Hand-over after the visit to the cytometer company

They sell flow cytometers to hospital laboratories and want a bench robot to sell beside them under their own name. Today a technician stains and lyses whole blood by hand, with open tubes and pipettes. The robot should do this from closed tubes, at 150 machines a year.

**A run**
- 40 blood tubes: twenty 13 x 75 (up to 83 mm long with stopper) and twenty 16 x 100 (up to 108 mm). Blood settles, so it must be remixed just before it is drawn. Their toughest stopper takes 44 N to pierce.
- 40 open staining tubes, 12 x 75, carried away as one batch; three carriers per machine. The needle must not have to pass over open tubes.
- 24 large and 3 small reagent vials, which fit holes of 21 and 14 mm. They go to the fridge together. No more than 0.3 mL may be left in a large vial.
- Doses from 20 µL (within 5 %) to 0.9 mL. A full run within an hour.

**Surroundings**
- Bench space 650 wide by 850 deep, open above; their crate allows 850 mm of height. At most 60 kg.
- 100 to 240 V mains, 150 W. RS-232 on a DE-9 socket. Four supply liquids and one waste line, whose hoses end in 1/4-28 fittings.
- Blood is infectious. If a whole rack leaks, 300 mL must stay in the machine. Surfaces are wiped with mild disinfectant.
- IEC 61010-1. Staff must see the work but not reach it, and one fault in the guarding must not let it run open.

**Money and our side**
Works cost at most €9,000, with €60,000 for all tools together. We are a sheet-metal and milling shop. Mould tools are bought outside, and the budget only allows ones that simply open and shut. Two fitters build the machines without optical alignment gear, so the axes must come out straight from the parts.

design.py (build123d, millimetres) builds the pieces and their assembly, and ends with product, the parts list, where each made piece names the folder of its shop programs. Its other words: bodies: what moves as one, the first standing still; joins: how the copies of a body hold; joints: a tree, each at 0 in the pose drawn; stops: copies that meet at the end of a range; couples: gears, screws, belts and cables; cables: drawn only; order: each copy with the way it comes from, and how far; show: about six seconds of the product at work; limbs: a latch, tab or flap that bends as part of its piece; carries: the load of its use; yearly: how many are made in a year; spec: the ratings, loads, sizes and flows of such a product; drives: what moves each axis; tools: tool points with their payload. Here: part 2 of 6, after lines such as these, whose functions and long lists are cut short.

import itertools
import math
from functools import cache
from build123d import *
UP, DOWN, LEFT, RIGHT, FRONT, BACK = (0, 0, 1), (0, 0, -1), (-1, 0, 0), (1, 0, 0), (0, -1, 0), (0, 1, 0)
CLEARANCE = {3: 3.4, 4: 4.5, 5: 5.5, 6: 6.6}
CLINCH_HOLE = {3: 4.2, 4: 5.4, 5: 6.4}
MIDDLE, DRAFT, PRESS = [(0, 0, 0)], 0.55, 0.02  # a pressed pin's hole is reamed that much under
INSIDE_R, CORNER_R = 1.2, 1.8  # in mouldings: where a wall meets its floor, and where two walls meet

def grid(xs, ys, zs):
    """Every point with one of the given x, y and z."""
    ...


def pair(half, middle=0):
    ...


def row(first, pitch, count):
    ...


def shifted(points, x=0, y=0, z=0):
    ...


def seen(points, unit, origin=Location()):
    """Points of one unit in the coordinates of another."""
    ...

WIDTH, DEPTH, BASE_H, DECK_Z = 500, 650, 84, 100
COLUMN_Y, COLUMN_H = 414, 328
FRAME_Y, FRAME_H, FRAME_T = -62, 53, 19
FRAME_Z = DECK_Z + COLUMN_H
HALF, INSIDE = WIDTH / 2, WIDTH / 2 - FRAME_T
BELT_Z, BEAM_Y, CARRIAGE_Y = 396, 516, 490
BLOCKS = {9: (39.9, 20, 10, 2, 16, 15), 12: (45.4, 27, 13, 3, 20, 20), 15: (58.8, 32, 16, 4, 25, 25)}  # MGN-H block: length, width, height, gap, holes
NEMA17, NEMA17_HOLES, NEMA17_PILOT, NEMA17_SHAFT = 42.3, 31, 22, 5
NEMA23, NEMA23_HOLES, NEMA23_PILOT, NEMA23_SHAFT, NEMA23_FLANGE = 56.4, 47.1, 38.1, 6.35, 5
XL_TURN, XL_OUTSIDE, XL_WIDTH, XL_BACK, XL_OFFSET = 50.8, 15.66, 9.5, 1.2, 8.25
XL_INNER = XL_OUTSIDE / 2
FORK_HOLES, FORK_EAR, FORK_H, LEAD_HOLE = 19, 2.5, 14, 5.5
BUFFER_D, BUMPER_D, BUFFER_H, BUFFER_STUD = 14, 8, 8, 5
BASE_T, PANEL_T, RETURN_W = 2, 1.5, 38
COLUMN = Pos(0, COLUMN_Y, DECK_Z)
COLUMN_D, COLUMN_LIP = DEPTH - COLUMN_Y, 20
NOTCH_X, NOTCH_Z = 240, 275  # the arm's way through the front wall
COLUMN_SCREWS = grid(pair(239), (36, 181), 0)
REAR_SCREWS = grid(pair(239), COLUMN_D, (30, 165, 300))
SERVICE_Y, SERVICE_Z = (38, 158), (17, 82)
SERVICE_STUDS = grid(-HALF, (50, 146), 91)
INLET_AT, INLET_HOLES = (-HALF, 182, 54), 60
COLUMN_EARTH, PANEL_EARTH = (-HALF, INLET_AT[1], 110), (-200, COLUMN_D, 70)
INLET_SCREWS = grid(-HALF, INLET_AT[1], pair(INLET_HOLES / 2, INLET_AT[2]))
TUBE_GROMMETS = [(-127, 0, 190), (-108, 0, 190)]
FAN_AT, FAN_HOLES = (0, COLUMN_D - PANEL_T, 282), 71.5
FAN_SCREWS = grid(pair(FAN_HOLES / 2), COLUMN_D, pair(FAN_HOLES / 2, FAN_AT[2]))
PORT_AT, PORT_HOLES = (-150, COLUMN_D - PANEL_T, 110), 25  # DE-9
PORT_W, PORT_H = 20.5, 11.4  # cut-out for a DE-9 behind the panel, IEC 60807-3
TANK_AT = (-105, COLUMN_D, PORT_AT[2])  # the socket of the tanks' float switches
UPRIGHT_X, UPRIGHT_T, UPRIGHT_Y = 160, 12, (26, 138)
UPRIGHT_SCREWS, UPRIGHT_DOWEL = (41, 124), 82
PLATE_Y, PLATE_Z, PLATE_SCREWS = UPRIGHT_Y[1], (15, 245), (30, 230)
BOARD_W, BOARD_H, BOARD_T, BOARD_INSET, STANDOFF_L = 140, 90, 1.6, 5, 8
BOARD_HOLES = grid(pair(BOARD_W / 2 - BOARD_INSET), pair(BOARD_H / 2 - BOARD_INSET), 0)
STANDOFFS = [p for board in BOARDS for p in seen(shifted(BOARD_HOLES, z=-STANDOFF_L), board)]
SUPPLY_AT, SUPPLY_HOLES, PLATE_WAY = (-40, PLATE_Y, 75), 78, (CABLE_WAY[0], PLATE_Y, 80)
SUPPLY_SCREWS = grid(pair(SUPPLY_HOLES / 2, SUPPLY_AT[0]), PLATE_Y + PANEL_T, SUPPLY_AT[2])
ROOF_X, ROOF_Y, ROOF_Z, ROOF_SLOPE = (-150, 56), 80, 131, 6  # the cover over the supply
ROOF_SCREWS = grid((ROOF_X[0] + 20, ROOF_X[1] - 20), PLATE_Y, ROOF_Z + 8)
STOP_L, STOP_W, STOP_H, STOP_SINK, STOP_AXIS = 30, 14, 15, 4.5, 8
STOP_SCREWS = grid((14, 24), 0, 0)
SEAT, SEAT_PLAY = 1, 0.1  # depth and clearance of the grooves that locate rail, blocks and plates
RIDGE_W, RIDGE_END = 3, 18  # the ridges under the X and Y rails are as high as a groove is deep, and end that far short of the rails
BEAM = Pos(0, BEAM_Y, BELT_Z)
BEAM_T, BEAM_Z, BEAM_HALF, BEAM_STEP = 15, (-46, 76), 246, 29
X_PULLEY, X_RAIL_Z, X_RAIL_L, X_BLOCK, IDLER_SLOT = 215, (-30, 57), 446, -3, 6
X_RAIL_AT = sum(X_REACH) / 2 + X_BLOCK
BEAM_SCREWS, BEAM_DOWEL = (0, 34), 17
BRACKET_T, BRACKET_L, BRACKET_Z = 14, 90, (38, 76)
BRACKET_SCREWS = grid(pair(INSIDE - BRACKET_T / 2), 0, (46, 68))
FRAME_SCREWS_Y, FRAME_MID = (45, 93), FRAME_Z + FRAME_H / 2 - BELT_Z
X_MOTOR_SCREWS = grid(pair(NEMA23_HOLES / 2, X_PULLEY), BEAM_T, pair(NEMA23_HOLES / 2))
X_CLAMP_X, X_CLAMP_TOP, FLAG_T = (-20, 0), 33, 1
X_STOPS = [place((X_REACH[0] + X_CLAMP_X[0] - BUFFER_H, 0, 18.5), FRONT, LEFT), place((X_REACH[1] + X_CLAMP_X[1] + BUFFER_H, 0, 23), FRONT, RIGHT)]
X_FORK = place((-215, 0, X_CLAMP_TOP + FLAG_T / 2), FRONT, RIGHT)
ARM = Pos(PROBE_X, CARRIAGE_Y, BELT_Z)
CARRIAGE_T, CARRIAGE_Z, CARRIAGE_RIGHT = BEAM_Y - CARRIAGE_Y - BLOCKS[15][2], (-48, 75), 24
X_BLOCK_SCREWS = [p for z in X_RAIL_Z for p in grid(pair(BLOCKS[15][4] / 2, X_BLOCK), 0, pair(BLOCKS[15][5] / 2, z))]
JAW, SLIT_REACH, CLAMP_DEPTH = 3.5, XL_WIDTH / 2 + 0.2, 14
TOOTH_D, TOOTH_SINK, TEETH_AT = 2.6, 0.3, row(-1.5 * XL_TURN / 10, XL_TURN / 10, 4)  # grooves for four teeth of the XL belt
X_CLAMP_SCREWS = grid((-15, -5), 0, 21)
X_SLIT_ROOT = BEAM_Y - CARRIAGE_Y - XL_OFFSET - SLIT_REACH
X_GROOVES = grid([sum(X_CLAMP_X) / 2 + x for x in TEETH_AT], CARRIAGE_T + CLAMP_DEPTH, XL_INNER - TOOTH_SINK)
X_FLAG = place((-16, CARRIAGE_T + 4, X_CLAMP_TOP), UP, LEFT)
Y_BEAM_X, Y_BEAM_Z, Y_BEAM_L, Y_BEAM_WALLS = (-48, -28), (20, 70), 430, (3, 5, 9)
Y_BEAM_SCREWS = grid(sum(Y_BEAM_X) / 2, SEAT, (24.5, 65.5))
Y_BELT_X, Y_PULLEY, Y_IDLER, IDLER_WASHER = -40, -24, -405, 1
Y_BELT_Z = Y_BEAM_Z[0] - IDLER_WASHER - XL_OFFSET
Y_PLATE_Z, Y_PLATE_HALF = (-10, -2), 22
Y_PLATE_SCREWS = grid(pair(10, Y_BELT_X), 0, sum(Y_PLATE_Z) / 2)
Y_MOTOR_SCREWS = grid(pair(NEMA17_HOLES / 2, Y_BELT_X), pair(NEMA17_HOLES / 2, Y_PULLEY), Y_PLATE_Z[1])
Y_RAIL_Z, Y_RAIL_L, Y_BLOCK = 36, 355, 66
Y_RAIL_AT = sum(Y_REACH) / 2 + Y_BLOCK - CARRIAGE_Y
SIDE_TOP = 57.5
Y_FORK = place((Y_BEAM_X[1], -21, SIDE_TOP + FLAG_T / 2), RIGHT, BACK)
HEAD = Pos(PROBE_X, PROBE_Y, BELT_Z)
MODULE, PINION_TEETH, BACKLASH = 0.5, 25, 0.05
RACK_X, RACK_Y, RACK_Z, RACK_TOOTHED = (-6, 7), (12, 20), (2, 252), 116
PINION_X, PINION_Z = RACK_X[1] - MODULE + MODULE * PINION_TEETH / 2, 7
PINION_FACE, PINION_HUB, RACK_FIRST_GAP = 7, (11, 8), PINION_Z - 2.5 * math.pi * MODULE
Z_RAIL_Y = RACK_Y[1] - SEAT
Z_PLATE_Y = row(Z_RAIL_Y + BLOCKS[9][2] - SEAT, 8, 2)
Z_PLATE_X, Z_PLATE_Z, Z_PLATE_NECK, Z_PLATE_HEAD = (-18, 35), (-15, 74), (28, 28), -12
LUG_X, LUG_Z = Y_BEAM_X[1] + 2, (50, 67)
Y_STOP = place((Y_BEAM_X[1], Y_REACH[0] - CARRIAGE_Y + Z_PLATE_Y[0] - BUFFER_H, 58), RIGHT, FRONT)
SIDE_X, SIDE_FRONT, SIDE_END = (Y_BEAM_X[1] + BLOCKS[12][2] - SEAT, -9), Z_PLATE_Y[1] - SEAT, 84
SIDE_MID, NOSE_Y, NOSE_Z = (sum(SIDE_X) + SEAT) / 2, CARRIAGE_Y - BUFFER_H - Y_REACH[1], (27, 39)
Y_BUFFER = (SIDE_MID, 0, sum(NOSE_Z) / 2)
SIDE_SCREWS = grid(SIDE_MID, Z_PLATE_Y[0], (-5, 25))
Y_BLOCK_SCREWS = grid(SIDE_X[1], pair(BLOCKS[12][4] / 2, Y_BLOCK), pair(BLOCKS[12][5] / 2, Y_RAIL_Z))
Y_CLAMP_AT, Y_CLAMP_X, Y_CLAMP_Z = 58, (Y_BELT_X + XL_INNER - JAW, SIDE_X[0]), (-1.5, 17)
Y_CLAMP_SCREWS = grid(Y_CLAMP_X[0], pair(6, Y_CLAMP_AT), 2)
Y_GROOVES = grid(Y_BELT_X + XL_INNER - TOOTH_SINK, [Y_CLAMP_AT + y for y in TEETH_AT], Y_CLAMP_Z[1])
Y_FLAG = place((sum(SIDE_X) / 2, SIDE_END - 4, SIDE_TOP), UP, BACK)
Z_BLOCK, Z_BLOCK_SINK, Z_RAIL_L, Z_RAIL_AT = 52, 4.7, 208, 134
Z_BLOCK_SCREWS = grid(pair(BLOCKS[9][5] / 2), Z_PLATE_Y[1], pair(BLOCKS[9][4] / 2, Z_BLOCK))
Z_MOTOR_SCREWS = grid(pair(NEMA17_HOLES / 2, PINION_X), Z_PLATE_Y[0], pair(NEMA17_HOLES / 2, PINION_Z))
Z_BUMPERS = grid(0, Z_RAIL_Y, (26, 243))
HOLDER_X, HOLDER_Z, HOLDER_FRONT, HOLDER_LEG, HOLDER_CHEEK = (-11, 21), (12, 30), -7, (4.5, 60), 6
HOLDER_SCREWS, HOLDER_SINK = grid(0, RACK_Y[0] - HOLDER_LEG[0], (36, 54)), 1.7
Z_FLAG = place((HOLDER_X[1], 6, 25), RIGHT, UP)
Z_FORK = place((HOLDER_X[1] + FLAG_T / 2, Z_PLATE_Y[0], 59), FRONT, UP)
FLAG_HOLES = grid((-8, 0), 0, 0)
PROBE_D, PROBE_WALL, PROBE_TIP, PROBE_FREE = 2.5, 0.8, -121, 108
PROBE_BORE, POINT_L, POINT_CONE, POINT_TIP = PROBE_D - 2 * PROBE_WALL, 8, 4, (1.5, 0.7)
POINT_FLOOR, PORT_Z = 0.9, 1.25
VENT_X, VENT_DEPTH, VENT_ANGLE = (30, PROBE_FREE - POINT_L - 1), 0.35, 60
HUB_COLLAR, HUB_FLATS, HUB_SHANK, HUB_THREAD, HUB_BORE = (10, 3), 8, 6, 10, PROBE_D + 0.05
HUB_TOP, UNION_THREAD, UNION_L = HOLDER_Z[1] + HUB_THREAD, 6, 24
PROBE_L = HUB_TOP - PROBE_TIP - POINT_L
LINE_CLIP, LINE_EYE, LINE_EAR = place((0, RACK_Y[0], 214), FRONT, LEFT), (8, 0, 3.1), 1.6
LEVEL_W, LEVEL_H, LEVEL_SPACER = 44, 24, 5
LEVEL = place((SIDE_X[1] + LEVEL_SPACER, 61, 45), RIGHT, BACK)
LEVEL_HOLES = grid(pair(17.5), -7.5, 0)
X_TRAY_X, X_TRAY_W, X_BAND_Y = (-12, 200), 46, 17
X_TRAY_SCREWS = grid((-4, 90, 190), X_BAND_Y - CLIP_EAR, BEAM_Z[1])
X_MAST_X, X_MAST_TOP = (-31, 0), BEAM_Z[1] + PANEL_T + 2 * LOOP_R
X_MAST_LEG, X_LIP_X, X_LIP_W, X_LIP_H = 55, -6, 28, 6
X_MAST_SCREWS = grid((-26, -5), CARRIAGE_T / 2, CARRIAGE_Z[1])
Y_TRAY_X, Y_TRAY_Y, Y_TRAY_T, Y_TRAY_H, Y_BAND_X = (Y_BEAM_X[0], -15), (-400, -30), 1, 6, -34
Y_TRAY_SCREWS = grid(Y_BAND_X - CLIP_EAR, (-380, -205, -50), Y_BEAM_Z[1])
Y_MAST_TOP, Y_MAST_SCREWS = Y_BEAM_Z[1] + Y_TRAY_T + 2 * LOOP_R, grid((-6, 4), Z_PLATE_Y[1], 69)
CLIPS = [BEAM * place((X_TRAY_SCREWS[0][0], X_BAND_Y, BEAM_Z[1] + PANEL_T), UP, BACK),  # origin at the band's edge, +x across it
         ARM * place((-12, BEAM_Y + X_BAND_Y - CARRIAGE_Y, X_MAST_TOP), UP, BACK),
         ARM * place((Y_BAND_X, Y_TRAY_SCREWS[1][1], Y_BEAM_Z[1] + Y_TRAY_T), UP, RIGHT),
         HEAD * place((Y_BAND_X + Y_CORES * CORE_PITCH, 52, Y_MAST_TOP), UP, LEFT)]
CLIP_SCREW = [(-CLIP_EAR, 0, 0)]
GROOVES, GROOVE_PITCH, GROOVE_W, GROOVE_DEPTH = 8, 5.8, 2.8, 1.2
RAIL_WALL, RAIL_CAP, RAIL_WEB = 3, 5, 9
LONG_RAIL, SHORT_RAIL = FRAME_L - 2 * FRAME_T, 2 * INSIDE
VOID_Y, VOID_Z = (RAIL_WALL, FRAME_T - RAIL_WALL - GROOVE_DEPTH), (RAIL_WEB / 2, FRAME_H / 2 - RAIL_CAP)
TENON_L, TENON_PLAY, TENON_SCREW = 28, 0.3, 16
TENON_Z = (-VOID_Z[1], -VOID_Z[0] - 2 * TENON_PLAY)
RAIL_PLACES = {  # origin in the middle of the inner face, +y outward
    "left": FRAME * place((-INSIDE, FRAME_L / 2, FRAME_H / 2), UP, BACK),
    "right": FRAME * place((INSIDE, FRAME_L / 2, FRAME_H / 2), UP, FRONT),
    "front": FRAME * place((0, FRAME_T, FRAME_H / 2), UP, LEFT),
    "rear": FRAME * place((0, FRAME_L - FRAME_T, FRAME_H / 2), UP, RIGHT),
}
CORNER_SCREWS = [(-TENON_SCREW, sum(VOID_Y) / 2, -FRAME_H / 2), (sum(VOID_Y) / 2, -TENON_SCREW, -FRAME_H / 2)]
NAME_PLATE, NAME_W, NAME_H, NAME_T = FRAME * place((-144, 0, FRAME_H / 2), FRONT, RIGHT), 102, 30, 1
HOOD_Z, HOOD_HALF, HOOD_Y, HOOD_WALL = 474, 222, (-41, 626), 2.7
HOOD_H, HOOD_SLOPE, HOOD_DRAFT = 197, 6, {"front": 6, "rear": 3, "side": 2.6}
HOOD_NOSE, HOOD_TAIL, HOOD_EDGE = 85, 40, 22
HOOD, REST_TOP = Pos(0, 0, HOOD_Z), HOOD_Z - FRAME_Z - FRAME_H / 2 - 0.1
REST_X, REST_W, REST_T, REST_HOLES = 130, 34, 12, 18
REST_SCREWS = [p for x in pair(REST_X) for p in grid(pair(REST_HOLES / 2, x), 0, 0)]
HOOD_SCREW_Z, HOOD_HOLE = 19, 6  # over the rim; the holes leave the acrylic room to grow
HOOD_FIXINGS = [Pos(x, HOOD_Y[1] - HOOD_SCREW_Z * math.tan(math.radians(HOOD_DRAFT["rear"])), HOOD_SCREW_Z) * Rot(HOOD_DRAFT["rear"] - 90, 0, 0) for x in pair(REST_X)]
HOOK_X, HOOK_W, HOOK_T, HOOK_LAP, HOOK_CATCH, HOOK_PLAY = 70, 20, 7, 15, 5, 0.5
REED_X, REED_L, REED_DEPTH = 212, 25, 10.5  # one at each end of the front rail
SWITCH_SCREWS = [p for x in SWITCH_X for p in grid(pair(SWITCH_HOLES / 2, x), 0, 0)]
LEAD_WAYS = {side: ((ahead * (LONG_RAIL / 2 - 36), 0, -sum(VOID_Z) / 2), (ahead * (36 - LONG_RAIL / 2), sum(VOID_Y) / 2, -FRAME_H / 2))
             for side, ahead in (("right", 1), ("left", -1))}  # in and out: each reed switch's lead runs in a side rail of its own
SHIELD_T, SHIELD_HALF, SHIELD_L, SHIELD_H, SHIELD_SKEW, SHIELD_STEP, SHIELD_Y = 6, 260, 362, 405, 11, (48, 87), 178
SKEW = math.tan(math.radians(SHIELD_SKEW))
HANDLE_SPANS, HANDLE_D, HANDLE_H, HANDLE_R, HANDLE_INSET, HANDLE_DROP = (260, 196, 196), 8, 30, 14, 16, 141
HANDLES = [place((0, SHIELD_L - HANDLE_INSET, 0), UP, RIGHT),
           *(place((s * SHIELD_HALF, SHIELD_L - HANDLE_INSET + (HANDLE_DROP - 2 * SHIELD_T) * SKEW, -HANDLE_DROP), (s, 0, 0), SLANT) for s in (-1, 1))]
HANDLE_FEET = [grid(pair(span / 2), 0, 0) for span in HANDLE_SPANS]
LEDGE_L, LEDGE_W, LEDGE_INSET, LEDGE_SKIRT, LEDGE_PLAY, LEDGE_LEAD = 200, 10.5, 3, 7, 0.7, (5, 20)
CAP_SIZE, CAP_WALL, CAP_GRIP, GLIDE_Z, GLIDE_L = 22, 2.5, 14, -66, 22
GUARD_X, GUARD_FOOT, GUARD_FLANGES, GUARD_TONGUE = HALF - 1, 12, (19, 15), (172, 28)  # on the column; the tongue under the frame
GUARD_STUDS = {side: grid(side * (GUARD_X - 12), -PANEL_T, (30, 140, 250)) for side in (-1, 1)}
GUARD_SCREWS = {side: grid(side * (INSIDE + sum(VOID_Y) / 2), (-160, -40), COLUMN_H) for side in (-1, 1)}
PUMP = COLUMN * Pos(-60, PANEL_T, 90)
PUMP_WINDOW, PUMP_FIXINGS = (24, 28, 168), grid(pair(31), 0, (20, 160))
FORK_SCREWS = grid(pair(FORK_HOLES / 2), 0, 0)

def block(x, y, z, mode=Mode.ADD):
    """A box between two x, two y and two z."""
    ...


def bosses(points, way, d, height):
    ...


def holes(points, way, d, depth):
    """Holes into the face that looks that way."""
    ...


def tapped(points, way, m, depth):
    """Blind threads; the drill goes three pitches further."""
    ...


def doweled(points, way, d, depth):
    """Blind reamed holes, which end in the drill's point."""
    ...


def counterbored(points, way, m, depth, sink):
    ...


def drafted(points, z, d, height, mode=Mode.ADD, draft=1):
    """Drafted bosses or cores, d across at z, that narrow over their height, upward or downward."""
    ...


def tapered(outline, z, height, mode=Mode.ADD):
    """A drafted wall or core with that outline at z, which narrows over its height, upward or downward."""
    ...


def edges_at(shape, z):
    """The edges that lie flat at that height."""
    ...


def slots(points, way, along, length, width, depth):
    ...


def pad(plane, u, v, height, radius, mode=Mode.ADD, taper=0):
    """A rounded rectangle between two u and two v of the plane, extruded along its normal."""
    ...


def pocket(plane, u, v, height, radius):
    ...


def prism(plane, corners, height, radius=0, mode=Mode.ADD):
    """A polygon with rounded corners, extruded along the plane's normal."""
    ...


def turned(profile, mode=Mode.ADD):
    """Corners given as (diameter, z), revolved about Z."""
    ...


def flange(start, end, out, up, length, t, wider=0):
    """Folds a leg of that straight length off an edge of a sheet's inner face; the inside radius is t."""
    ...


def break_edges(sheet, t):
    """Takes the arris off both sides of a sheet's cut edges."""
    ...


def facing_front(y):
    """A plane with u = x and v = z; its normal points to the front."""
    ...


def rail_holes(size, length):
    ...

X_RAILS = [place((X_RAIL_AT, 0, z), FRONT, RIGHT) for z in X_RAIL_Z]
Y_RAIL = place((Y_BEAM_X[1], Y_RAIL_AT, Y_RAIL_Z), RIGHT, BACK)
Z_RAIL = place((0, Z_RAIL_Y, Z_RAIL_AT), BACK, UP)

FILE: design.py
# ---- Column
def make_column(brushed=True):
    t, edge = PANEL_T, 2 * PANEL_T
    rear = COLUMN_D - t - edge
    with BuildPart() as column:
        block(pair(HALF - edge), (0, t), (0, COLUMN_H))
        for side in (-1, 1):
            wall, inward = side * (HALF - t), (-side, 0, 0)
            flange((side * (HALF - edge), t, edge), (side * (HALF - edge), t, COLUMN_H), (side, 0, 0), BACK, rear - edge, t)
            flange((wall, rear, edge), (wall, rear, COLUMN_H), BACK, inward, COLUMN_LIP - edge, t)
            flange((wall, edge + 2, edge), (wall, rear - 2, edge), DOWN, inward, COLUMN_LIP - edge, t)
        pocket(Plane.XZ, pair(NOTCH_X), (NOTCH_Z, COLUMN_H + 10), -t, 4)
        x, _, z = seen([(0, 0, 0)], PUMP, COLUMN)[0]
        pocket(Plane.XZ, pair(PUMP_WINDOW[0], x), (z + PUMP_WINDOW[1], z + PUMP_WINDOW[2]), -t, 4)
        holes(seen(shifted(PUMP_FIXINGS, y=-t), PUMP, COLUMN), FRONT, CLEARANCE[4], t)
        holes(TUBE_GROMMETS, FRONT, 12, t)
        holes(shifted(GUARD_STUDS[-1] + GUARD_STUDS[1], y=t), FRONT, CLEARANCE[4], t)
        pocket(Plane.YZ.offset(-HALF), SERVICE_Y, SERVICE_Z, t, 2)
        pocket(Plane.YZ.offset(-HALF), pair(14, INLET_AT[1]), pair(24, INLET_AT[2]), t, 1)
        holes(SERVICE_STUDS, LEFT, 3, t)
        holes([COLUMN_EARTH], LEFT, 4, t)
        holes(INLET_SCREWS, LEFT, CLINCH_HOLE[3], t)
        holes(COLUMN_SCREWS, DOWN, CLINCH_HOLE[4], t)
        holes(shifted(REAR_SCREWS, y=-t), BACK, CLINCH_HOLE[4], t)
        if brushed:
            break_edges(column, t)
    return column.part


def side_guard(side, brushed):
    """Closes the work space between the shield's leaning rear edge, the column and the frame."""
    t, (reach, drop), (rear_leg, top_leg) = PANEL_T, GUARD_TONGUE, GUARD_FLANGES
    face, rear, top, knee, inward = side * (GUARD_X - t), -2 * t, COLUMN_H - 2 * t, COLUMN_H - drop, (-side, 0, 0)
    with BuildPart() as guard:
        prism(Plane.YZ.offset(face), [(rear, 0.5), (rear, top), (-reach, top), (-reach, knee), (-GUARD_FOOT - knee * SKEW, knee), (-GUARD_FOOT, 0.5)], side * t)
        fillet(guard.edges().filter_by(Axis.X).group_by(Axis.Z)[1], 8)
        flange((face, rear, 4), (face, rear, NOTCH_Z - 5), BACK, inward, rear_leg - 2 * t, t)
        flange((face, -reach, top), (face, rear - 3, top), UP, inward, top_leg - 2 * t, t)
        holes(GUARD_STUDS[side], FRONT, 4, t)
        holes(GUARD_SCREWS[side], UP, CLEARANCE[3] + 0.4, t)
        if brushed:
            break_edges(guard, t)
    return guard.part


def make_left_side_guard(brushed=True):
    return side_guard(-1, brushed)


def make_right_side_guard(brushed=True):
    return side_guard(1, brushed)


def make_service_panel():
    """Lies behind the window beside the mains inlet."""
    with BuildPart() as panel:
        pad(Plane.YZ, (SERVICE_Y[0] - 6, SERVICE_Y[1] + 6), (SERVICE_Z[0] - 6, SERVICE_STUDS[0][2] + 7), PANEL_T, 3)
        holes(shifted(SERVICE_STUDS, x=HALF), LEFT, CLEARANCE[3], PANEL_T)
    return panel.part


def make_rear_panel(brushed=True):
    face = dict(y=-COLUMN_D)
    with BuildPart() as panel:
        pad(Plane.XZ, pair(HALF - 3), (2, COLUMN_H - 1), PANEL_T, 3)
        holes(shifted(REAR_SCREWS, **face), BACK, 5.5, PANEL_T)
        holes(shifted([PANEL_EARTH], **face), BACK, 4, PANEL_T)
        holes(shifted(FAN_SCREWS, **face), BACK, CLEARANCE[4], PANEL_T)
        holes(shifted([TANK_AT], **face), BACK, 8.3, PANEL_T)
        pocket(Plane.XZ, pair(PORT_W / 2, PORT_AT[0]), pair(PORT_H / 2, PORT_AT[2]), PANEL_T, 2)
        slots([(PORT_AT[0], 0, PORT_AT[2])], BACK, RIGHT, PORT_HOLES, CLEARANCE[3], PANEL_T)
        for z in row(-30, 7.5, 9):
            slots([(0, 0, FAN_AT[2] + z)], BACK, RIGHT, 2 * math.sqrt(35**2 - z * z), 4.5, PANEL_T)
        slots(grid(pair(60, 40), 0, row(30, 9, 6)), BACK, RIGHT, 95, 4.5, PANEL_T)
        if brushed:
            break_edges(panel, PANEL_T)
    return panel.part


def make_upright():
    face, level = BEAM_Y + BEAM_T - COLUMN_Y, BELT_Z - DECK_Z
    front, rear = UPRIGHT_Y
    plane = Plane.YZ.offset(-UPRIGHT_T / 2)
    with BuildPart() as upright:
        prism(plane, [(front, 0), (rear, 0), (rear, level + BEAM_Z[1]), (face, level + BEAM_Z[1]), (face, level + BEAM_Z[0] - 8), (front, 36)], UPRIGHT_T)
        fillet(upright.edges().filter_by(Axis.X).filter_by_position(Axis.Z, 1, level), 30)
        prism(plane, [(front + 26, 38), (rear - 24, 38), (rear - 24, 180)], UPRIGHT_T, 10, Mode.SUBTRACT)
        tapped(grid(0, UPRIGHT_SCREWS, 0), DOWN, 6, 20)
        doweled([(0, UPRIGHT_DOWEL, 0)], DOWN, 6.03, 14)
        holes(grid(0, face, [level + z for z in BEAM_SCREWS]), FRONT, 6, rear - face)
        doweled([(0, face, level + BEAM_DOWEL)], FRONT, 6 - PRESS, 12)
        tapped(grid(0, rear, PLATE_SCREWS), BACK, 4, 10)
    return upright.part


def make_board_plate():
    """Carries the boards behind and the supply in front, and braces the uprights."""
    face = dict(y=-PLATE_Y)
    with BuildPart() as plate:
        pad(Plane.XZ, pair(UPRIGHT_X + 8), PLATE_Z, -PANEL_T, 3)
        holes(grid(pair(UPRIGHT_X), 0, PLATE_SCREWS), FRONT, 5, PANEL_T)
        holes(shifted(STANDOFFS, **face), FRONT, CLINCH_HOLE[3], PANEL_T)
        holes(shifted(SUPPLY_SCREWS, **face), BACK, CLEARANCE[3], PANEL_T)
        holes(shifted(ROOF_SCREWS, **face), FRONT, CLEARANCE[3], PANEL_T)
        holes(shifted([PLATE_WAY], **face), FRONT, 42, PANEL_T)
    return plate.part


def make_supply_cover():
    """A sloping roof and a wall between the liquid lines and the mains; its flange is bedded in silicone, and its ends are open for wires and air."""
    t, fall = PANEL_T, (PLATE_Y - ROOF_Y) * math.tan(math.radians(ROOF_SLOPE))
    with BuildPart() as cover:
        with BuildSketch(Plane.YZ.offset(ROOF_X[0])) as section:
            with BuildLine():
                FilletPolyline((PLATE_Y - t / 2, ROOF_Z + 16), (PLATE_Y - t / 2, ROOF_Z), (ROOF_Y, ROOF_Z - fall), (ROOF_Y, PLATE_Z[0]), radius=1.5 * t)
            trace(line_width=t)
        extrude(section.sketch, ROOF_X[1] - ROOF_X[0], dir=RIGHT)
        holes(ROOF_SCREWS, BACK, CLINCH_HOLE[3], t)
    return cover.part


def make_board():
    with BuildPart() as board:
        pad(Plane.XY, pair(BOARD_W / 2), pair(BOARD_H / 2), BOARD_T, 2)
        holes(BOARD_HOLES, DOWN, 3.2, BOARD_T)
    return board.part


def make_stepper_board():
    return make_board()


def make_controller_board():
    return make_board()


def make_level_board():
    with BuildPart() as board:
        pad(Plane.XY, pair(LEVEL_W / 2), pair(LEVEL_H / 2), BOARD_T, 2)
        holes(LEVEL_HOLES, DOWN, 3.2, BOARD_T)
    return board.part


# ---- X axis
def make_x_beam():
    """Each rail stands on a milled ridge, which keeps it straight."""
    low, high = BEAM_Z
    with BuildPart() as beam:
        prism(Plane.XZ, [(-BEAM_HALF, low), (BEAM_HALF, low), (BEAM_HALF, BEAM_STEP), (INSIDE, BEAM_STEP), (INSIDE, high), (-INSIDE, high), (-INSIDE, BEAM_STEP), (-BEAM_HALF, BEAM_STEP)], -BEAM_T, 4.5)
        for rail in X_RAILS:
            tapped(seen(rail_holes(15, X_RAIL_L), rail), FRONT, 3, 8)
        for z in X_RAIL_Z:
            block(pair(X_RAIL_L / 2 - RIDGE_END, X_RAIL_AT), (-SEAT, 0), (z - 7.5 - RIDGE_W, z - 7.5))
        tapped(seen(FORK_SCREWS, X_FORK), FRONT, 3, 8)
        holes(seen(MIDDLE, X_FORK), FRONT, LEAD_HOLE, BEAM_T)
        tapped([p for stop in X_STOPS for p in seen(STOP_SCREWS, stop)], FRONT, 4, 8)
        counterbored(grid(pair(UPRIGHT_X), 0, BEAM_SCREWS), FRONT, 6, BEAM_T, 6.5)
        holes(grid(pair(UPRIGHT_X), 0, BEAM_DOWEL), FRONT, 6.05, BEAM_T)
        counterbored(BRACKET_SCREWS, FRONT, 5, BEAM_T, 5.5)
        holes([(X_PULLEY, 0, 0)], FRONT, NEMA23_PILOT + 0.1, BEAM_T)
        holes(X_MOTOR_SCREWS, BACK, 4, BEAM_T)
        tapped(X_TRAY_SCREWS, UP, 3, 8)
        slots([(-X_PULLEY, 0, 0)], FRONT, RIGHT, IDLER_SLOT, CLEARANCE[5], BEAM_T)  # the idler slides here to tension the belt
    return beam.part


def make_stop_block():
    """Holds a buffer in line with the travel, on its -x end; a crash at full speed squeezes that by 2 mm."""
    with BuildPart() as stop:
        block((0, STOP_L), pair(STOP_W / 2), (0, STOP_H))
        counterbored(shifted(STOP_SCREWS, z=STOP_H), UP, 4, STOP_H, STOP_SINK)
        tapped([(0, 0, STOP_AXIS)], LEFT, 4, BUFFER_STUD + 1.5)
    return stop.part


def make_frame_bracket():
    with BuildPart() as bracket:
        block(pair(BRACKET_T / 2), (BEAM_T, BEAM_T + BRACKET_L), BRACKET_Z)
        tapped([(0, BEAM_T, z) for x, _, z in BRACKET_SCREWS if x > 0], FRONT, 5, 13)
        holes(grid(BRACKET_T / 2, FRAME_SCREWS_Y, FRAME_MID), RIGHT, CLEARANCE[6], BRACKET_T)
    return bracket.part


def make_x_carriage():
    """The Y beam's milled end stands in the rebate, with its rail side against the shoulder. The lower X block lies against the ridge on the back."""
    (low, high), left, t = CARRIAGE_Z, Y_BELT_X - Y_PLATE_HALF, CARRIAGE_T
    edge = X_RAIL_Z[0] + BLOCKS[15][1] / 2
    with BuildPart() as carriage:
        prism(Plane.XZ, [(-24, low), (CARRIAGE_RIGHT, low), (CARRIAGE_RIGHT, high), (Y_BEAM_X[0], high), (Y_BEAM_X[0], 14), (left, 4), (left, -16)], -t)
        fillet(carriage.edges().filter_by(Axis.Y), 4.5)
        pocket(Plane.XZ, (left - 10, Y_BEAM_X[1]), (Y_BEAM_Z[0] - 4.5, high + 10), -SEAT, 4.2)
        counterbored(X_BLOCK_SCREWS, FRONT, 3, t, 3.5)
        block(pair(20, X_BLOCK), (t, t + SEAT), (edge, edge + 2))
        holes([Y_BUFFER], FRONT, 4, t)
        holes(X_CLAMP_SCREWS, FRONT, CLEARANCE[3], t)
        counterbored(shifted(Y_BEAM_SCREWS, y=t - SEAT), BACK, 5, t, 5.5)
        counterbored(shifted(Y_PLATE_SCREWS, y=t), BACK, 4, t, 4.5)
        tapped(X_MAST_SCREWS, UP, 3, 6)
    return carriage.part


def make_x_belt_clamp():
    """Its slit is pushed over the fitted belt as the carriage goes on, with four teeth in the grooves; the beam then shuts the belt in."""
    root, rear = X_SLIT_ROOT, X_GROOVES[0][1]
    with BuildPart() as clamp:
        block(X_CLAMP_X, (CARRIAGE_T, rear), (XL_INNER - JAW, X_CLAMP_TOP))
        block(X_CLAMP_X, (root, rear), (XL_INNER, XL_INNER + XL_BACK), Mode.SUBTRACT)
        doweled(X_GROOVES, BACK, TOOTH_D, rear - root)
        tapped(shifted(X_CLAMP_SCREWS, y=CARRIAGE_T), FRONT, 3, 8)
        tapped(seen(FLAG_HOLES, X_FLAG), UP, 3, 6.5)
    return clamp.part


def flag(tip, edge):
    """A vane for a light fork, which reaches so far past its front screw and so far to one side."""
    with BuildPart() as vane:
        pad(Plane.XY, (FLAG_HOLES[0][0] - 4, tip), (-3.5, edge), FLAG_T, 1)
        holes(FLAG_HOLES, DOWN, CLEARANCE[3], FLAG_T)
    return vane.part


def make_home_flag():
    return flag(21, 5)


def make_z_flag():
    return flag(36, 14)


# ---- Y axis
def make_y_beam():
    """The idler slides in the slot to tension the belt; a wall of the hollow keeps its square nut from turning. The rail's side is milled, which leaves the ridge that the rail stands on."""
    (left, right), (low, high), (outer, side, cap) = Y_BEAM_X, Y_BEAM_Z, Y_BEAM_WALLS
    with BuildPart() as beam:
        pad(facing_front(SEAT), Y_BEAM_X, Y_BEAM_Z, Y_BEAM_L + SEAT, 1)
        pocket(facing_front(SEAT), (left + outer, right - side), (low + cap, high - cap), Y_BEAM_L + SEAT, 1)
        block((right, right + SEAT), pair(Y_RAIL_L / 2 - RIDGE_END, Y_RAIL_AT), (Y_RAIL_Z - 6 - RIDGE_W, Y_RAIL_Z - 6))
        holes(seen(rail_holes(12, Y_RAIL_L), Y_RAIL) + seen(FORK_SCREWS, Y_FORK), RIGHT, 3, side)
        holes(seen(STOP_SCREWS, Y_STOP), RIGHT, 4, side)
        slots([(Y_BELT_X, Y_IDLER, low)], DOWN, BACK, IDLER_SLOT, CLEARANCE[5], cap)
        holes(Y_TRAY_SCREWS, UP, 3, cap)
        tapped(Y_BEAM_SCREWS, BACK, 5, 18)
    return beam.part


def make_y_motor_plate():
    low, high = Y_PLATE_Z
    with BuildPart() as plate:
        block(pair(Y_PLATE_HALF, Y_BELT_X), (2 * Y_PULLEY, 0), Y_PLATE_Z)
        fillet(plate.edges().filter_by(Axis.Z).group_by(Axis.Y)[0], 4)
        holes([(Y_BELT_X, Y_PULLEY, high)], UP, NEMA17_PILOT + 0.1, high - low)
        holes(Y_MOTOR_SCREWS, UP, CLEARANCE[3], high - low)
        tapped(Y_PLATE_SCREWS, BACK, 4, 12)
    return plate.part


def make_y_carriage():
    """The Y block lies in its channel, and its nose meets the rear buffer."""
    t, low = SIDE_X[1] - SIDE_X[0], Z_PLATE_Z[0]
    face = Plane.YZ.offset(SIDE_X[0])
    with BuildPart() as carriage:
        prism(face, [(SIDE_FRONT, low), (54, low), (NOSE_Y, NOSE_Z[0]), (NOSE_Y, NOSE_Z[1]), (SIDE_END, NOSE_Z[1]), (SIDE_END, SIDE_TOP), (SIDE_FRONT, SIDE_TOP)], t)
        fillet(carriage.edges().filter_by(Axis.X).filter_by_position(Axis.Y, SIDE_END - 1, SIDE_END + 1), 4.5)
        pocket(face, (Y_BLOCK - 26.5, NOSE_Y + 10), pair((BLOCKS[12][1] + SEAT_PLAY) / 2, Y_RAIL_Z), SEAT, 3.2)
        counterbored(Y_BLOCK_SCREWS, RIGHT, 3, t, 3)
        holes([*seen(shifted(LEVEL_HOLES, z=-LEVEL_SPACER), LEVEL), *((SIDE_X[1], y, z) for _, y, z in Y_CLAMP_SCREWS)], RIGHT, 3, t)
        tapped([(x, SIDE_FRONT, z) for x, _, z in SIDE_SCREWS], FRONT, 3, 10)
        tapped(seen(FLAG_HOLES, Y_FLAG), UP, 3, 6)
    return carriage.part


def make_y_belt_clamp():
    """It is pushed up over the fitted belt, and screwed on from the left under it."""
    run, root, top = Y_BELT_X + XL_INNER, Y_BELT_Z - SLIT_REACH, Y_CLAMP_Z[1]
    with BuildPart() as clamp:
        block(Y_CLAMP_X, pair(10, Y_CLAMP_AT), Y_CLAMP_Z)
        block((run, run + XL_BACK), pair(10, Y_CLAMP_AT), (root, top), Mode.SUBTRACT)
        doweled(Y_GROOVES, UP, TOOTH_D, top - root)
        holes(Y_CLAMP_SCREWS, LEFT, CLEARANCE[3], Y_CLAMP_X[1] - Y_CLAMP_X[0])
    return clamp.part


# ---- Z axis and probe
def make_z_plate():
    """The Z block lies in the channel on its front, the Y carriage in the groove on its back; its lug meets the front buffer."""
    (left, right), (low, high), t = Z_PLATE_X, Z_PLATE_Z, Z_PLATE_Y[1] - Z_PLATE_Y[0]
    lug = [(Z_PLATE_HEAD, LUG_Z[1]), (LUG_X, LUG_Z[1]), (LUG_X, LUG_Z[0]), (left, LUG_Z[0])]
    with BuildPart() as plate:
        prism(facing_front(Z_PLATE_Y[1]), [(left, low), (right, low), (right, Z_PLATE_NECK[1]), Z_PLATE_NECK, (Z_PLATE_NECK[0], high), (Z_PLATE_HEAD, high), *lug], t, 3.2)
        pocket(facing_front(Z_PLATE_Y[0]), pair((BLOCKS[9][1] + SEAT_PLAY) / 2), (Z_BLOCK - 24, high + 10), -SEAT, 3.2)
        pocket(facing_front(Z_PLATE_Y[1]), (SIDE_X[0] - SEAT_PLAY, SIDE_X[1]), (low - 10, SIDE_TOP + 3.5), SEAT, 3.2)
        holes([(PINION_X, Z_PLATE_Y[0], PINION_Z)], FRONT, NEMA17_PILOT + 0.03, t)
        counterbored(Z_MOTOR_SCREWS + SIDE_SCREWS, FRONT, 3, t, 3.5)
        counterbored(Z_BLOCK_SCREWS, BACK, 3, t, Z_BLOCK_SINK)
        holes(seen(FORK_SCREWS, Z_FORK), FRONT, 3, t)
        holes(seen(MIDDLE, Z_FORK), FRONT, LEAD_HOLE, t)
        holes(Y_MAST_SCREWS, BACK, 3, t)
    return plate.part


def make_z_rack():
    """The slide itself: teeth on its side, the rail in the groove on its back, the probe on its front."""
    pitch, slope, t = math.pi * MODULE, math.tan(math.radians(20)), RACK_Y[1] - RACK_Y[0]
    line, half = RACK_X[1] - MODULE, (pitch / 2 + BACKLASH) / 2
    with BuildPart() as rack:
        with BuildSketch(facing_front(RACK_Y[1])):
            with Locations((sum(RACK_X) / 2, sum(RACK_Z) / 2)):
                Rectangle(RACK_X[1] - RACK_X[0], RACK_Z[1] - RACK_Z[0])
            with Locations(*[(line, z) for z in row(RACK_FIRST_GAP, pitch, RACK_TOOTHED)]):
                root, tip = half - 1.25 * MODULE * slope, half + MODULE * slope
                Polygon((-1.25 * MODULE, -root), (MODULE, -tip), (MODULE, tip), (-1.25 * MODULE, root), align=None, mode=Mode.SUBTRACT)
        extrude(amount=t)
        block(pair((9 + SEAT_PLAY) / 2), (Z_RAIL_Y, RACK_Y[1]), RACK_Z, Mode.SUBTRACT)
        holes(seen(rail_holes(9, Z_RAIL_L), Z_RAIL), BACK, 3, t)
        holes(Z_BUMPERS, BACK, 4, t)
        holes(shifted(HOLDER_SCREWS, y=HOLDER_LEG[0]) + seen(MIDDLE, LINE_CLIP), FRONT, 3, t)
    return rack.part


def make_z_pinion():
    """25 involute teeth; a set screw in the hub bears on the shaft's flat."""
    r, pressure = MODULE * PINION_TEETH / 2, math.radians(20)
    base, root, tip = r * math.cos(pressure), r - 1.25 * MODULE, r + MODULE
    involute = lambda radius: math.tan(a := math.acos(base / radius)) - a
    half = lambda radius: (math.pi * MODULE / 2 - BACKLASH) / (2 * r) + involute(r) - involute(max(radius, base))
    flank = lambda side: [(q * math.cos(half(q)), side * q * math.sin(half(q))) for q in row(base, (tip - base) / 4, 5)]
    with BuildSketch() as tooth:
        with BuildLine():
            Spline(*flank(1))
            Spline(*flank(-1))
            RadiusArc(flank(1)[-1], flank(-1)[-1], tip)
            Polyline(flank(1)[0], (0, 0), flank(-1)[0])
        make_face()
    with BuildPart() as pinion:
        with BuildSketch():
            Circle(root)
            with PolarLocations(0, PINION_TEETH):
                add(tooth.sketch)
        extrude(amount=PINION_FACE)
        bosses([(0, 0, PINION_FACE)], UP, *PINION_HUB)
        holes([(0, 0, 0)], DOWN, NEMA17_SHAFT + 0.01, PINION_FACE + PINION_HUB[1])
        holes([(PINION_HUB[0] / 2, 0, PINION_FACE + PINION_HUB[1] / 2)], RIGHT, 3, PINION_HUB[0] / 2)
    return pinion.part


def make_probe_holder():
    """Insulates the probe, whose capacitance tells when it meets liquid. Its cheek lies along the rack's side and keeps the probe in line with its travel.
    The screws' heads are sunk, so that a socket of 15 across goes over the probe's nut."""
    with BuildPart() as holder:
        block(HOLDER_X, (HOLDER_FRONT, RACK_Y[0]), HOLDER_Z)
        block(HOLDER_X, (RACK_Y[0] - HOLDER_LEG[0], RACK_Y[0]), (HOLDER_Z[1], HOLDER_LEG[1]))
        block((HOLDER_X[0], RACK_X[0]), (RACK_Y[0], RACK_Y[0] + HOLDER_CHEEK), (HOLDER_Z[0], HOLDER_LEG[1]))
        holes([(0, 0, HOLDER_Z[0])], DOWN, HUB_SHANK + 0.05, HOLDER_Z[1] - HOLDER_Z[0])
        counterbored(HOLDER_SCREWS, FRONT, 3, HOLDER_LEG[0], HOLDER_SINK)
        tapped(seen(FLAG_HOLES, Z_FLAG), RIGHT, 3, 8.5)
    return holder.part


def make_probe_hub():
    """The collar takes the thrust of piercing and a spanner on its flats, the nut the pull out of the stopper; the nose stiffens the probe, and the top seals in an M6 flat-bottom union."""
    (collar, low), top, nose, bore = HUB_COLLAR, HUB_TOP - HOLDER_Z[0], PROBE_TIP + PROBE_FREE - HOLDER_Z[0], HUB_BORE
    with BuildPart() as hub:
        turned([(bore, nose), (HUB_SHANK - 2, nose), (HUB_SHANK, nose + 2), (HUB_SHANK, -low), (collar, -low), (collar, 0), (HUB_SHANK, 0), (HUB_SHANK, top - 0.6), (HUB_SHANK - 1.2, top), (bore, top)])
        for side in (-1, 1):
            block((side * HUB_FLATS / 2, side * collar), pair(collar), (-low, 0), Mode.SUBTRACT)
    return hub.part

def make_probe():
    """Lies along X. The groove vents the blood tube past its stopper. Over its free length it buckles at 73 N even with the point free to skid."""
    top, half = PROBE_D / 2, VENT_DEPTH * math.tan(math.radians(VENT_ANGLE / 2))
    with BuildPart() as probe:
        with BuildSketch(Plane.YZ):
            Circle(top)
            Circle(PROBE_BORE / 2, mode=Mode.SUBTRACT)
        extrude(amount=PROBE_L)
        with BuildSketch(Plane.XY.offset(top + VENT_DEPTH)), Locations((sum(VENT_X) / 2, 0)):
            SlotCenterToCenter(VENT_X[1] - VENT_X[0], 4 * half + 0.06)
        extrude(amount=-2 * VENT_DEPTH, taper=VENT_ANGLE / 2, mode=Mode.SUBTRACT)
    return probe.part


def make_probe_point():
    """A closed pencil point, which parts the stopper and cuts no core. The port lies in its flank, just behind the tip: 1.7 mm of liquid cover it."""
    with BuildPart() as point:
        turned([(0, 0), (0.1, 0), POINT_TIP, (PROBE_D, POINT_CONE), (PROBE_D, POINT_L), (PROBE_BORE, POINT_L), (PROBE_BORE, POINT_FLOOR), (0, POINT_FLOOR - 0.18 * PROBE_BORE)])
        holes([(PROBE_D / 2, 0, PORT_Z)], RIGHT, PROBE_BORE, PROBE_D / 2)
    return point.part


# ---- Cable trays and masts
def make_x_cable_tray():
    t, low = PANEL_T, BEAM_Z[1]
    with BuildPart() as tray:
        block(X_TRAY_X, (3, X_TRAY_W - 2 * t), (low, low + t))
        flange((X_TRAY_X[0], X_TRAY_W - 2 * t, low + t), (X_TRAY_X[1], X_TRAY_W - 2 * t, low + t), BACK, UP, 9, t)
        holes(X_TRAY_SCREWS, DOWN, CLEARANCE[3], t)
    return tray.part


def make_x_cable_mast():
    """The band leaves it over a lip that is folded down inside the loop, which keeps its radius to the right end of the travel."""
    t, low, (left, right) = PANEL_T, CARRIAGE_Z[1], X_MAST_X
    wall, under = CARRIAGE_T + 2 * t, X_MAST_TOP - t
    rear = wall + t + X_MAST_LEG
    with BuildPart() as mast:
        block(X_MAST_X, (-1, CARRIAGE_T), (low, low + t))
        flange((left, CARRIAGE_T, low + t), (right, CARRIAGE_T, low + t), BACK, UP, under - low - 3 * t, t)
        flange((left, wall, under - t), (X_LIP_X, wall, under - t), UP, BACK, X_MAST_LEG, t)
        flange((X_LIP_X, rear - X_LIP_W, under), (X_LIP_X, rear, under), RIGHT, DOWN, X_LIP_H, t)
        holes(X_MAST_SCREWS, DOWN, CLEARANCE[3], t)
        holes(seen(CLIP_SCREW, CLIPS[1], ARM), UP, CLINCH_HOLE[3], t)
    return mast.part


def make_y_cable_tray():
    """Its walls keep the band in as X shakes it."""
    t, low, (front, rear) = Y_TRAY_T, Y_BEAM_Z[1], Y_TRAY_Y
    edges = (Y_TRAY_X[0] + 2 * t, Y_TRAY_X[1] - 2 * t)
    with BuildPart() as tray:
        block(edges, Y_TRAY_Y, (low, low + t))
        for x, out in zip(edges, (LEFT, RIGHT)):
            flange((x, front, low + t), (x, rear, low + t), out, UP, Y_TRAY_H - 2 * t, t)
        holes(Y_TRAY_SCREWS, DOWN, CLEARANCE[3], t)
    return tray.part


def make_y_cable_mast():
    t, face, foot = PANEL_T, Z_PLATE_Y[1], Y_MAST_SCREWS[0][2] - 4.5
    left, stem, right, top = Y_BAND_X - 1, Z_PLATE_HEAD + 1, 9, Y_MAST_TOP - 2 * t
    with BuildPart() as mast:
        prism(facing_front(face), [(stem, foot), (right, foot), (right, top), (left, top), (left, top - 8), (stem, top - 22)], -t)
        flange((left, face + t, top), (right, face + t, top), UP, BACK, 18, t)
        holes(Y_MAST_SCREWS, FRONT, CLEARANCE[3], t)
        holes(seen(CLIP_SCREW, CLIPS[3], HEAD), UP, CLINCH_HOLE[3], t)
    return mast.part


# ---- Frame
def rail_section():
    """u from the inner face outward, v from the middle up: eight grooves outside, two voids and a web to tap."""
    with BuildSketch(Plane.YZ) as section:
        RectangleRounded(FRAME_T, FRAME_H, 1.5, align=(Align.MIN, Align.CENTER))
        with Locations(*[(FRAME_T, v) for v in row(-(GROOVES - 1) * GROOVE_PITCH / 2, GROOVE_PITCH, GROOVES)]):
            Polygon((-GROOVE_DEPTH, -GROOVE_W / 4), (0, -GROOVE_W / 2), (0, GROOVE_W / 2), (-GROOVE_DEPTH, GROOVE_W / 4), align=None, mode=Mode.SUBTRACT)
        with Locations(*[(sum(VOID_Y) / 2, v) for v in pair(sum(VOID_Z) / 2)]):
            RectangleRounded(VOID_Y[1] - VOID_Y[0], VOID_Z[1] - VOID_Z[0], 0.4, mode=Mode.SUBTRACT)
    return section.sketch


def rail_bar(length):
    extrude(rail_section(), length / 2, both=True)
    holes(grid(pair(length / 2 - TENON_SCREW), sum(VOID_Y) / 2, -FRAME_H / 2), DOWN, 3.9, RAIL_CAP)


def side_rail(side):
    with BuildPart() as rail:
        rail_bar(LONG_RAIL)
        tapped(seen(grid(INSIDE if side == "right" else -INSIDE, FRAME_SCREWS_Y, FRAME_MID), BEAM, RAIL_PLACES[side]), FRONT, 5, 12.5)
        holes(seen(GUARD_SCREWS[1 if side == "right" else -1], COLUMN, RAIL_PLACES[side]), DOWN, 3, RAIL_CAP)
        holes(LEAD_WAYS[side][:1], FRONT, LEAD_HOLE, RAIL_WALL)
        holes(LEAD_WAYS[side][1:], DOWN, LEAD_HOLE, RAIL_CAP)
    return rail.part


def make_left_frame_rail():
    return side_rail("left")


def make_right_frame_rail():
    return side_rail("right")


def make_front_frame_rail():
    with BuildPart() as rail:
        rail_bar(SHORT_RAIL)
        tapped(REST_SCREWS, FRONT, 4, 10)
        tapped(grid(pair(REED_X), 0, 0), FRONT, 5, REED_DEPTH + 1.5)
    return rail.part


def make_rear_frame_rail():
    with BuildPart() as rail:
        rail_bar(SHORT_RAIL)
        tapped(REST_SCREWS, FRONT, 4, 10)
        tapped(SWITCH_SCREWS, FRONT, 3, 8)
    return rail.part


def make_name_plate():
    """Lies over the front rail's grooves."""
    with BuildPart() as plate:
        pad(Plane.XY, pair(NAME_W / 2), pair(NAME_H / 2), NAME_T, 2)
    return plate.part


def make_frame_corner():
    """A smooth, hollow quarter post with a cored tenon in the lower void of each rail."""
    (low, high), wall, middle, width = TENON_Z, 2.4, sum(VOID_Y) / 2, VOID_Y[1] - VOID_Y[0] - 2 * TENON_PLAY
    with BuildPart() as corner:
        with BuildSketch(Plane.XY.offset(low)) as post:
            Circle(FRAME_T)
            Rectangle(FRAME_T, FRAME_T, align=Align.MIN, mode=Mode.INTERSECT)
        extrude(post.sketch, FRAME_H / 2 - low, taper=DRAFT)
        extrude(post.sketch, -FRAME_H / 2 - low, taper=DRAFT)
        fillet(corner.edges().group_by(Axis.Z)[-1].filter_by(lambda e: min(e.center().X, e.center().Y) > 1), 1.5)
        with BuildSketch(Plane.XY.offset(-FRAME_H / 2)) as hollow:
            Circle(FRAME_T - wall)
            with Locations((wall, wall)):
                Rectangle(FRAME_T, FRAME_T, align=Align.MIN, mode=Mode.INTERSECT)
            fillet(hollow.vertices(), CORNER_R)
        extrude(hollow.sketch, FRAME_H - wall, taper=DRAFT, mode=Mode.SUBTRACT)
        fillet(edges_at(corner, FRAME_H / 2 - wall), INSIDE_R)
        for along, across in ((RIGHT, BACK), (BACK, RIGHT)):
            plane = Plane(Vector(across) * middle + Vector(0, 0, low), x_dir=along, z_dir=UP)
            pad(plane, (-TENON_L, 1.5), pair(width / 2), high - low, 1.2, taper=DRAFT)
            for core in ((wall - TENON_L, -TENON_SCREW - 3.8), (3.8 - TENON_SCREW, -0.5)):
                with BuildSketch(plane.offset(-low)) as cored, Locations((sum(core) / 2, 0)):
                    RectangleRounded(core[1] - core[0], width - 2 * wall, CORNER_R)
                tapered(cored.sketch, low, high - low - wall, Mode.SUBTRACT)
        fillet(edges_at(corner, high - wall), INSIDE_R)
        drafted(CORNER_SCREWS, low, 2.9, high - low - wall, Mode.SUBTRACT, DRAFT)
    return corner.part


# ---- Hood and shield
def hood_body(wall, below=0):
    """The hood's shape, that much inside its skin, and that much below its rim."""
    lean = {side: math.tan(math.radians(angle)) for side, angle in HOOD_DRAFT.items()}
    with BuildPart() as body:
        prism(Plane.YZ.offset(-HALF), [(y + way * (wall + z * lean[side]), z) for y, way, side, levels in (
            (HOOD_Y[0], 1, "front", (2 * HOOD_H, -below)), (HOOD_Y[1], -1, "rear", (-below, 2 * HOOD_H))) for z in levels], WIDTH)
        split(bisect_by=Plane((0, 0, HOOD_H)).rotated((HOOD_SLOPE, 0, 0)).offset(-wall), keep=Keep.BOTTOM)
        for side in (-1, 1):
            split(bisect_by=Plane((side * (HOOD_HALF - wall), 0, 0), z_dir=(side, 0, lean["side"])), keep=Keep.BOTTOM)
        fillet(body.edges().filter_by(Axis.X).sort_by(Axis.Z)[-2], HOOD_NOSE - wall)
        fillet(body.edges().filter_by(Axis.X).sort_by(Axis.Z)[-1], HOOD_TAIL - wall)
        fillet([e for e in body.edges() if e.center().Z > 1 and abs(e.center().X) > 1], HOOD_EDGE - wall)
    return body.part


def make_hood():
    """A fixed guard: it hooks under the front rail, and is screwed to two brackets at the rear. Unscrewed, it comes off only rear first, which opens its switches."""
    with BuildPart() as hood:
        add(hood_body(0))
        add(hood_body(HOOD_WALL, 1), mode=Mode.SUBTRACT)
        for fixing in HOOD_FIXINGS:
            holes(seen([(0, 0, 1)], fixing), Plane(fixing).z_dir, HOOD_HOLE, HOOD_WALL + 2)
    return hood.part


def make_hood_hook():
    """Cemented inside the hood's front wall; its toe lies under the front rail. Origin on the outer edge of the rim."""
    rail, under = FRAME_Y + FRAME_T - HOOD_Y[0], FRAME_Z - HOOD_Z - HOOK_PLAY
    toe, back, foot = rail - HOOK_CATCH, HOOD_WALL + HOOK_T, under - HOOK_T
    with BuildPart() as hook:
        prism(Plane.YZ.offset(-HOOK_W / 2), [(HOOD_WALL + HOOK_LAP * math.tan(math.radians(HOOD_DRAFT["front"])), HOOK_LAP), (HOOD_WALL, 0), (HOOD_WALL, under),
                                             (toe + 1, under), (toe, under - 1), (toe, foot), (back, foot), (back, HOOK_LAP)], HOOK_W)
        fillet(hook.edges().filter_by(Axis.X).filter_by_position(Axis.Z, foot - 1, under + 1).filter_by_position(Axis.Y, 0, back + 1), 3.2)
    return hook.part


def make_hood_bracket():
    """The hood's rear rim stands on its ledge, and the wall is screwed to its post, which leans with it. Origin on the rail, as for a rest."""
    fixing = (RAIL_PLACES["rear"] * Pos(REST_X, 0, 0)).inverse() * HOOD * HOOD_FIXINGS[1] * Pos(0, 0, -HOOD_WALL)
    low, high = ((y, z) for _, y, z in seen(grid(0, (9, -9), 0), fixing))
    relief, back, step = -REST_T - 1, -REST_T - 11, 10
    with BuildPart() as bracket:
        prism(Plane.YZ.offset(-REST_W / 2), [(0, -9), (0, REST_TOP), (relief, REST_TOP), (relief, low[1]), low, high, (back, high[1]), (back, step), (-REST_T, step), (-REST_T, -9)], REST_W)
        fillet(bracket.edges().filter_by(Axis.X).filter_by_position(Axis.Y, relief - 0.1, 0.1 - REST_T).filter_by_position(Axis.Z, 0, high[1]), 4.2)
        holes(grid(pair(REST_HOLES / 2), 0, 0), BACK, CLEARANCE[4], REST_T)
        tapped(seen(MIDDLE, fixing), Plane(fixing).z_dir, 4, 10)
    return bracket.part


def make_hood_rest():
    with BuildPart() as rest:
        pad(Plane.XZ, pair(REST_W / 2), (-9, REST_TOP), REST_T, 3)
        holes(grid(pair(REST_HOLES / 2), 0, 0), BACK, CLEARANCE[4], REST_T)
    return rest.part


def make_shield():
    """The lift-off guard, parked on the hood. In use it stands on the base with its handles low, and its top plate is the front, which leans out to the frame."""
    t, edge = SHIELD_T, 2 * SHIELD_T
    back = lambda drop: (drop - edge) * SKEW
    step = SHIELD_H - SHIELD_STEP[1]
    side_panel = [(0, -edge), (back(step), -step), (back(step) + SHIELD_STEP[0], -step), (back(SHIELD_H) + SHIELD_STEP[0], -SHIELD_H), (back(SHIELD_H) + SHIELD_L, -SHIELD_H), (SHIELD_L, -edge)]
    with BuildPart() as shield:
        block(pair(SHIELD_HALF - edge), (0, SHIELD_L), (-t, 0))
        for side in (-1, 1):
            flange((side * (SHIELD_HALF - edge), 0, -t), (side * (SHIELD_HALF - edge), SHIELD_L, -t), (side, 0, 0), DOWN, 0, t)
            prism(Plane.YZ.offset(side * (SHIELD_HALF - t / 2) - t / 2), side_panel, t)
        across = shield.edges().filter_by(Axis.X).filter_by_position(Axis.Z, -SHIELD_H - 1, 1 - step)
        fillet(across.group_by(Axis.Y)[-1], 25)
        fillet(across.filter_by_position(Axis.Y, 0, SHIELD_L), 3)
        for at, feet in zip(HANDLES, HANDLE_FEET):
            holes(seen(feet, at), Plane(at).z_dir, CLEARANCE[4], t)
    return shield.part


def make_shield_corner():
    """Caps the end of a bend, and in use stops the shield against the frame's corner; origin on the bend's axis."""
    t, play = SHIELD_T, 0.15
    out = 2 * t + CAP_WALL
    with BuildPart() as cap:
        pad(Plane.XZ, (out - CAP_SIZE, out), (out - CAP_SIZE, out), -CAP_GRIP, 4)
        pad(Plane.XZ, (out - CAP_SIZE, out), (out - CAP_SIZE, out), CAP_WALL, 4)
        with BuildSketch(Plane.XZ) as groove:
            for radius, mode in ((2 * t + play, Mode.ADD), (t - play, Mode.SUBTRACT)):
                with Locations((radius, radius)):
                    RectangleRounded(80, 80, radius, align=Align.MAX, mode=mode)
        extrude(groove.sketch, -CAP_GRIP, mode=Mode.SUBTRACT)
    return cap.part


def make_shield_glide():
    """Runs along the frame's side as the shield is pushed home."""
    with BuildPart() as glide:
        pad(Plane.XY.offset(-GLIDE_L / 2), pair(SHIELD_T / 2 + CAP_WALL), (-CAP_WALL - 1, CAP_GRIP), GLIDE_L, 1.5)
        block(pair(SHIELD_T / 2 + 0.15), (0, CAP_GRIP), pair(GLIDE_L / 2), Mode.SUBTRACT)
    return glide.part


def make_shield_ledge():
    """The shield stands on the base's edges with two of these, whose skirts centre it there; both ends lead in. Origin on the side panel, +y inward."""
    (lead, run), end, skirt = LEDGE_LEAD, LEDGE_L / 2, SHIELD_HALF - SHIELD_T - HALF - LEDGE_PLAY
    with BuildPart() as ledge:
        for width, nose, height in ((LEDGE_W, LEDGE_W - lead, SHIELD_T), (skirt, 1, -LEDGE_SKIRT)):
            prism(Plane.XY, [(-end, 0), (end, 0), (end, nose), (end - run, width), (run - end, width), (-end, nose)], height)
    return ledge.part


def bail(span, height, radius, d, foot=0):
    with BuildLine(Plane.XZ) as path:
        FilletPolyline((-span / 2, -foot), (-span / 2, height), (span / 2, height), (span / 2, -foot), radius=radius)
    with BuildSketch(Plane((-span / 2, 0, -foot))) as rod:
        Circle(d / 2)
    sweep(rod.sketch, path.line)


def handle(span):
    with BuildPart() as rod:
        bail(span, HANDLE_H, HANDLE_R, HANDLE_D)
        tapped(grid(pair(span / 2), 0, 0), DOWN, 4, 10)
    return rod.part


def make_top_handle():
    return handle(HANDLE_SPANS[0])


def make_side_handle():
    return handle(HANDLE_SPANS[1])
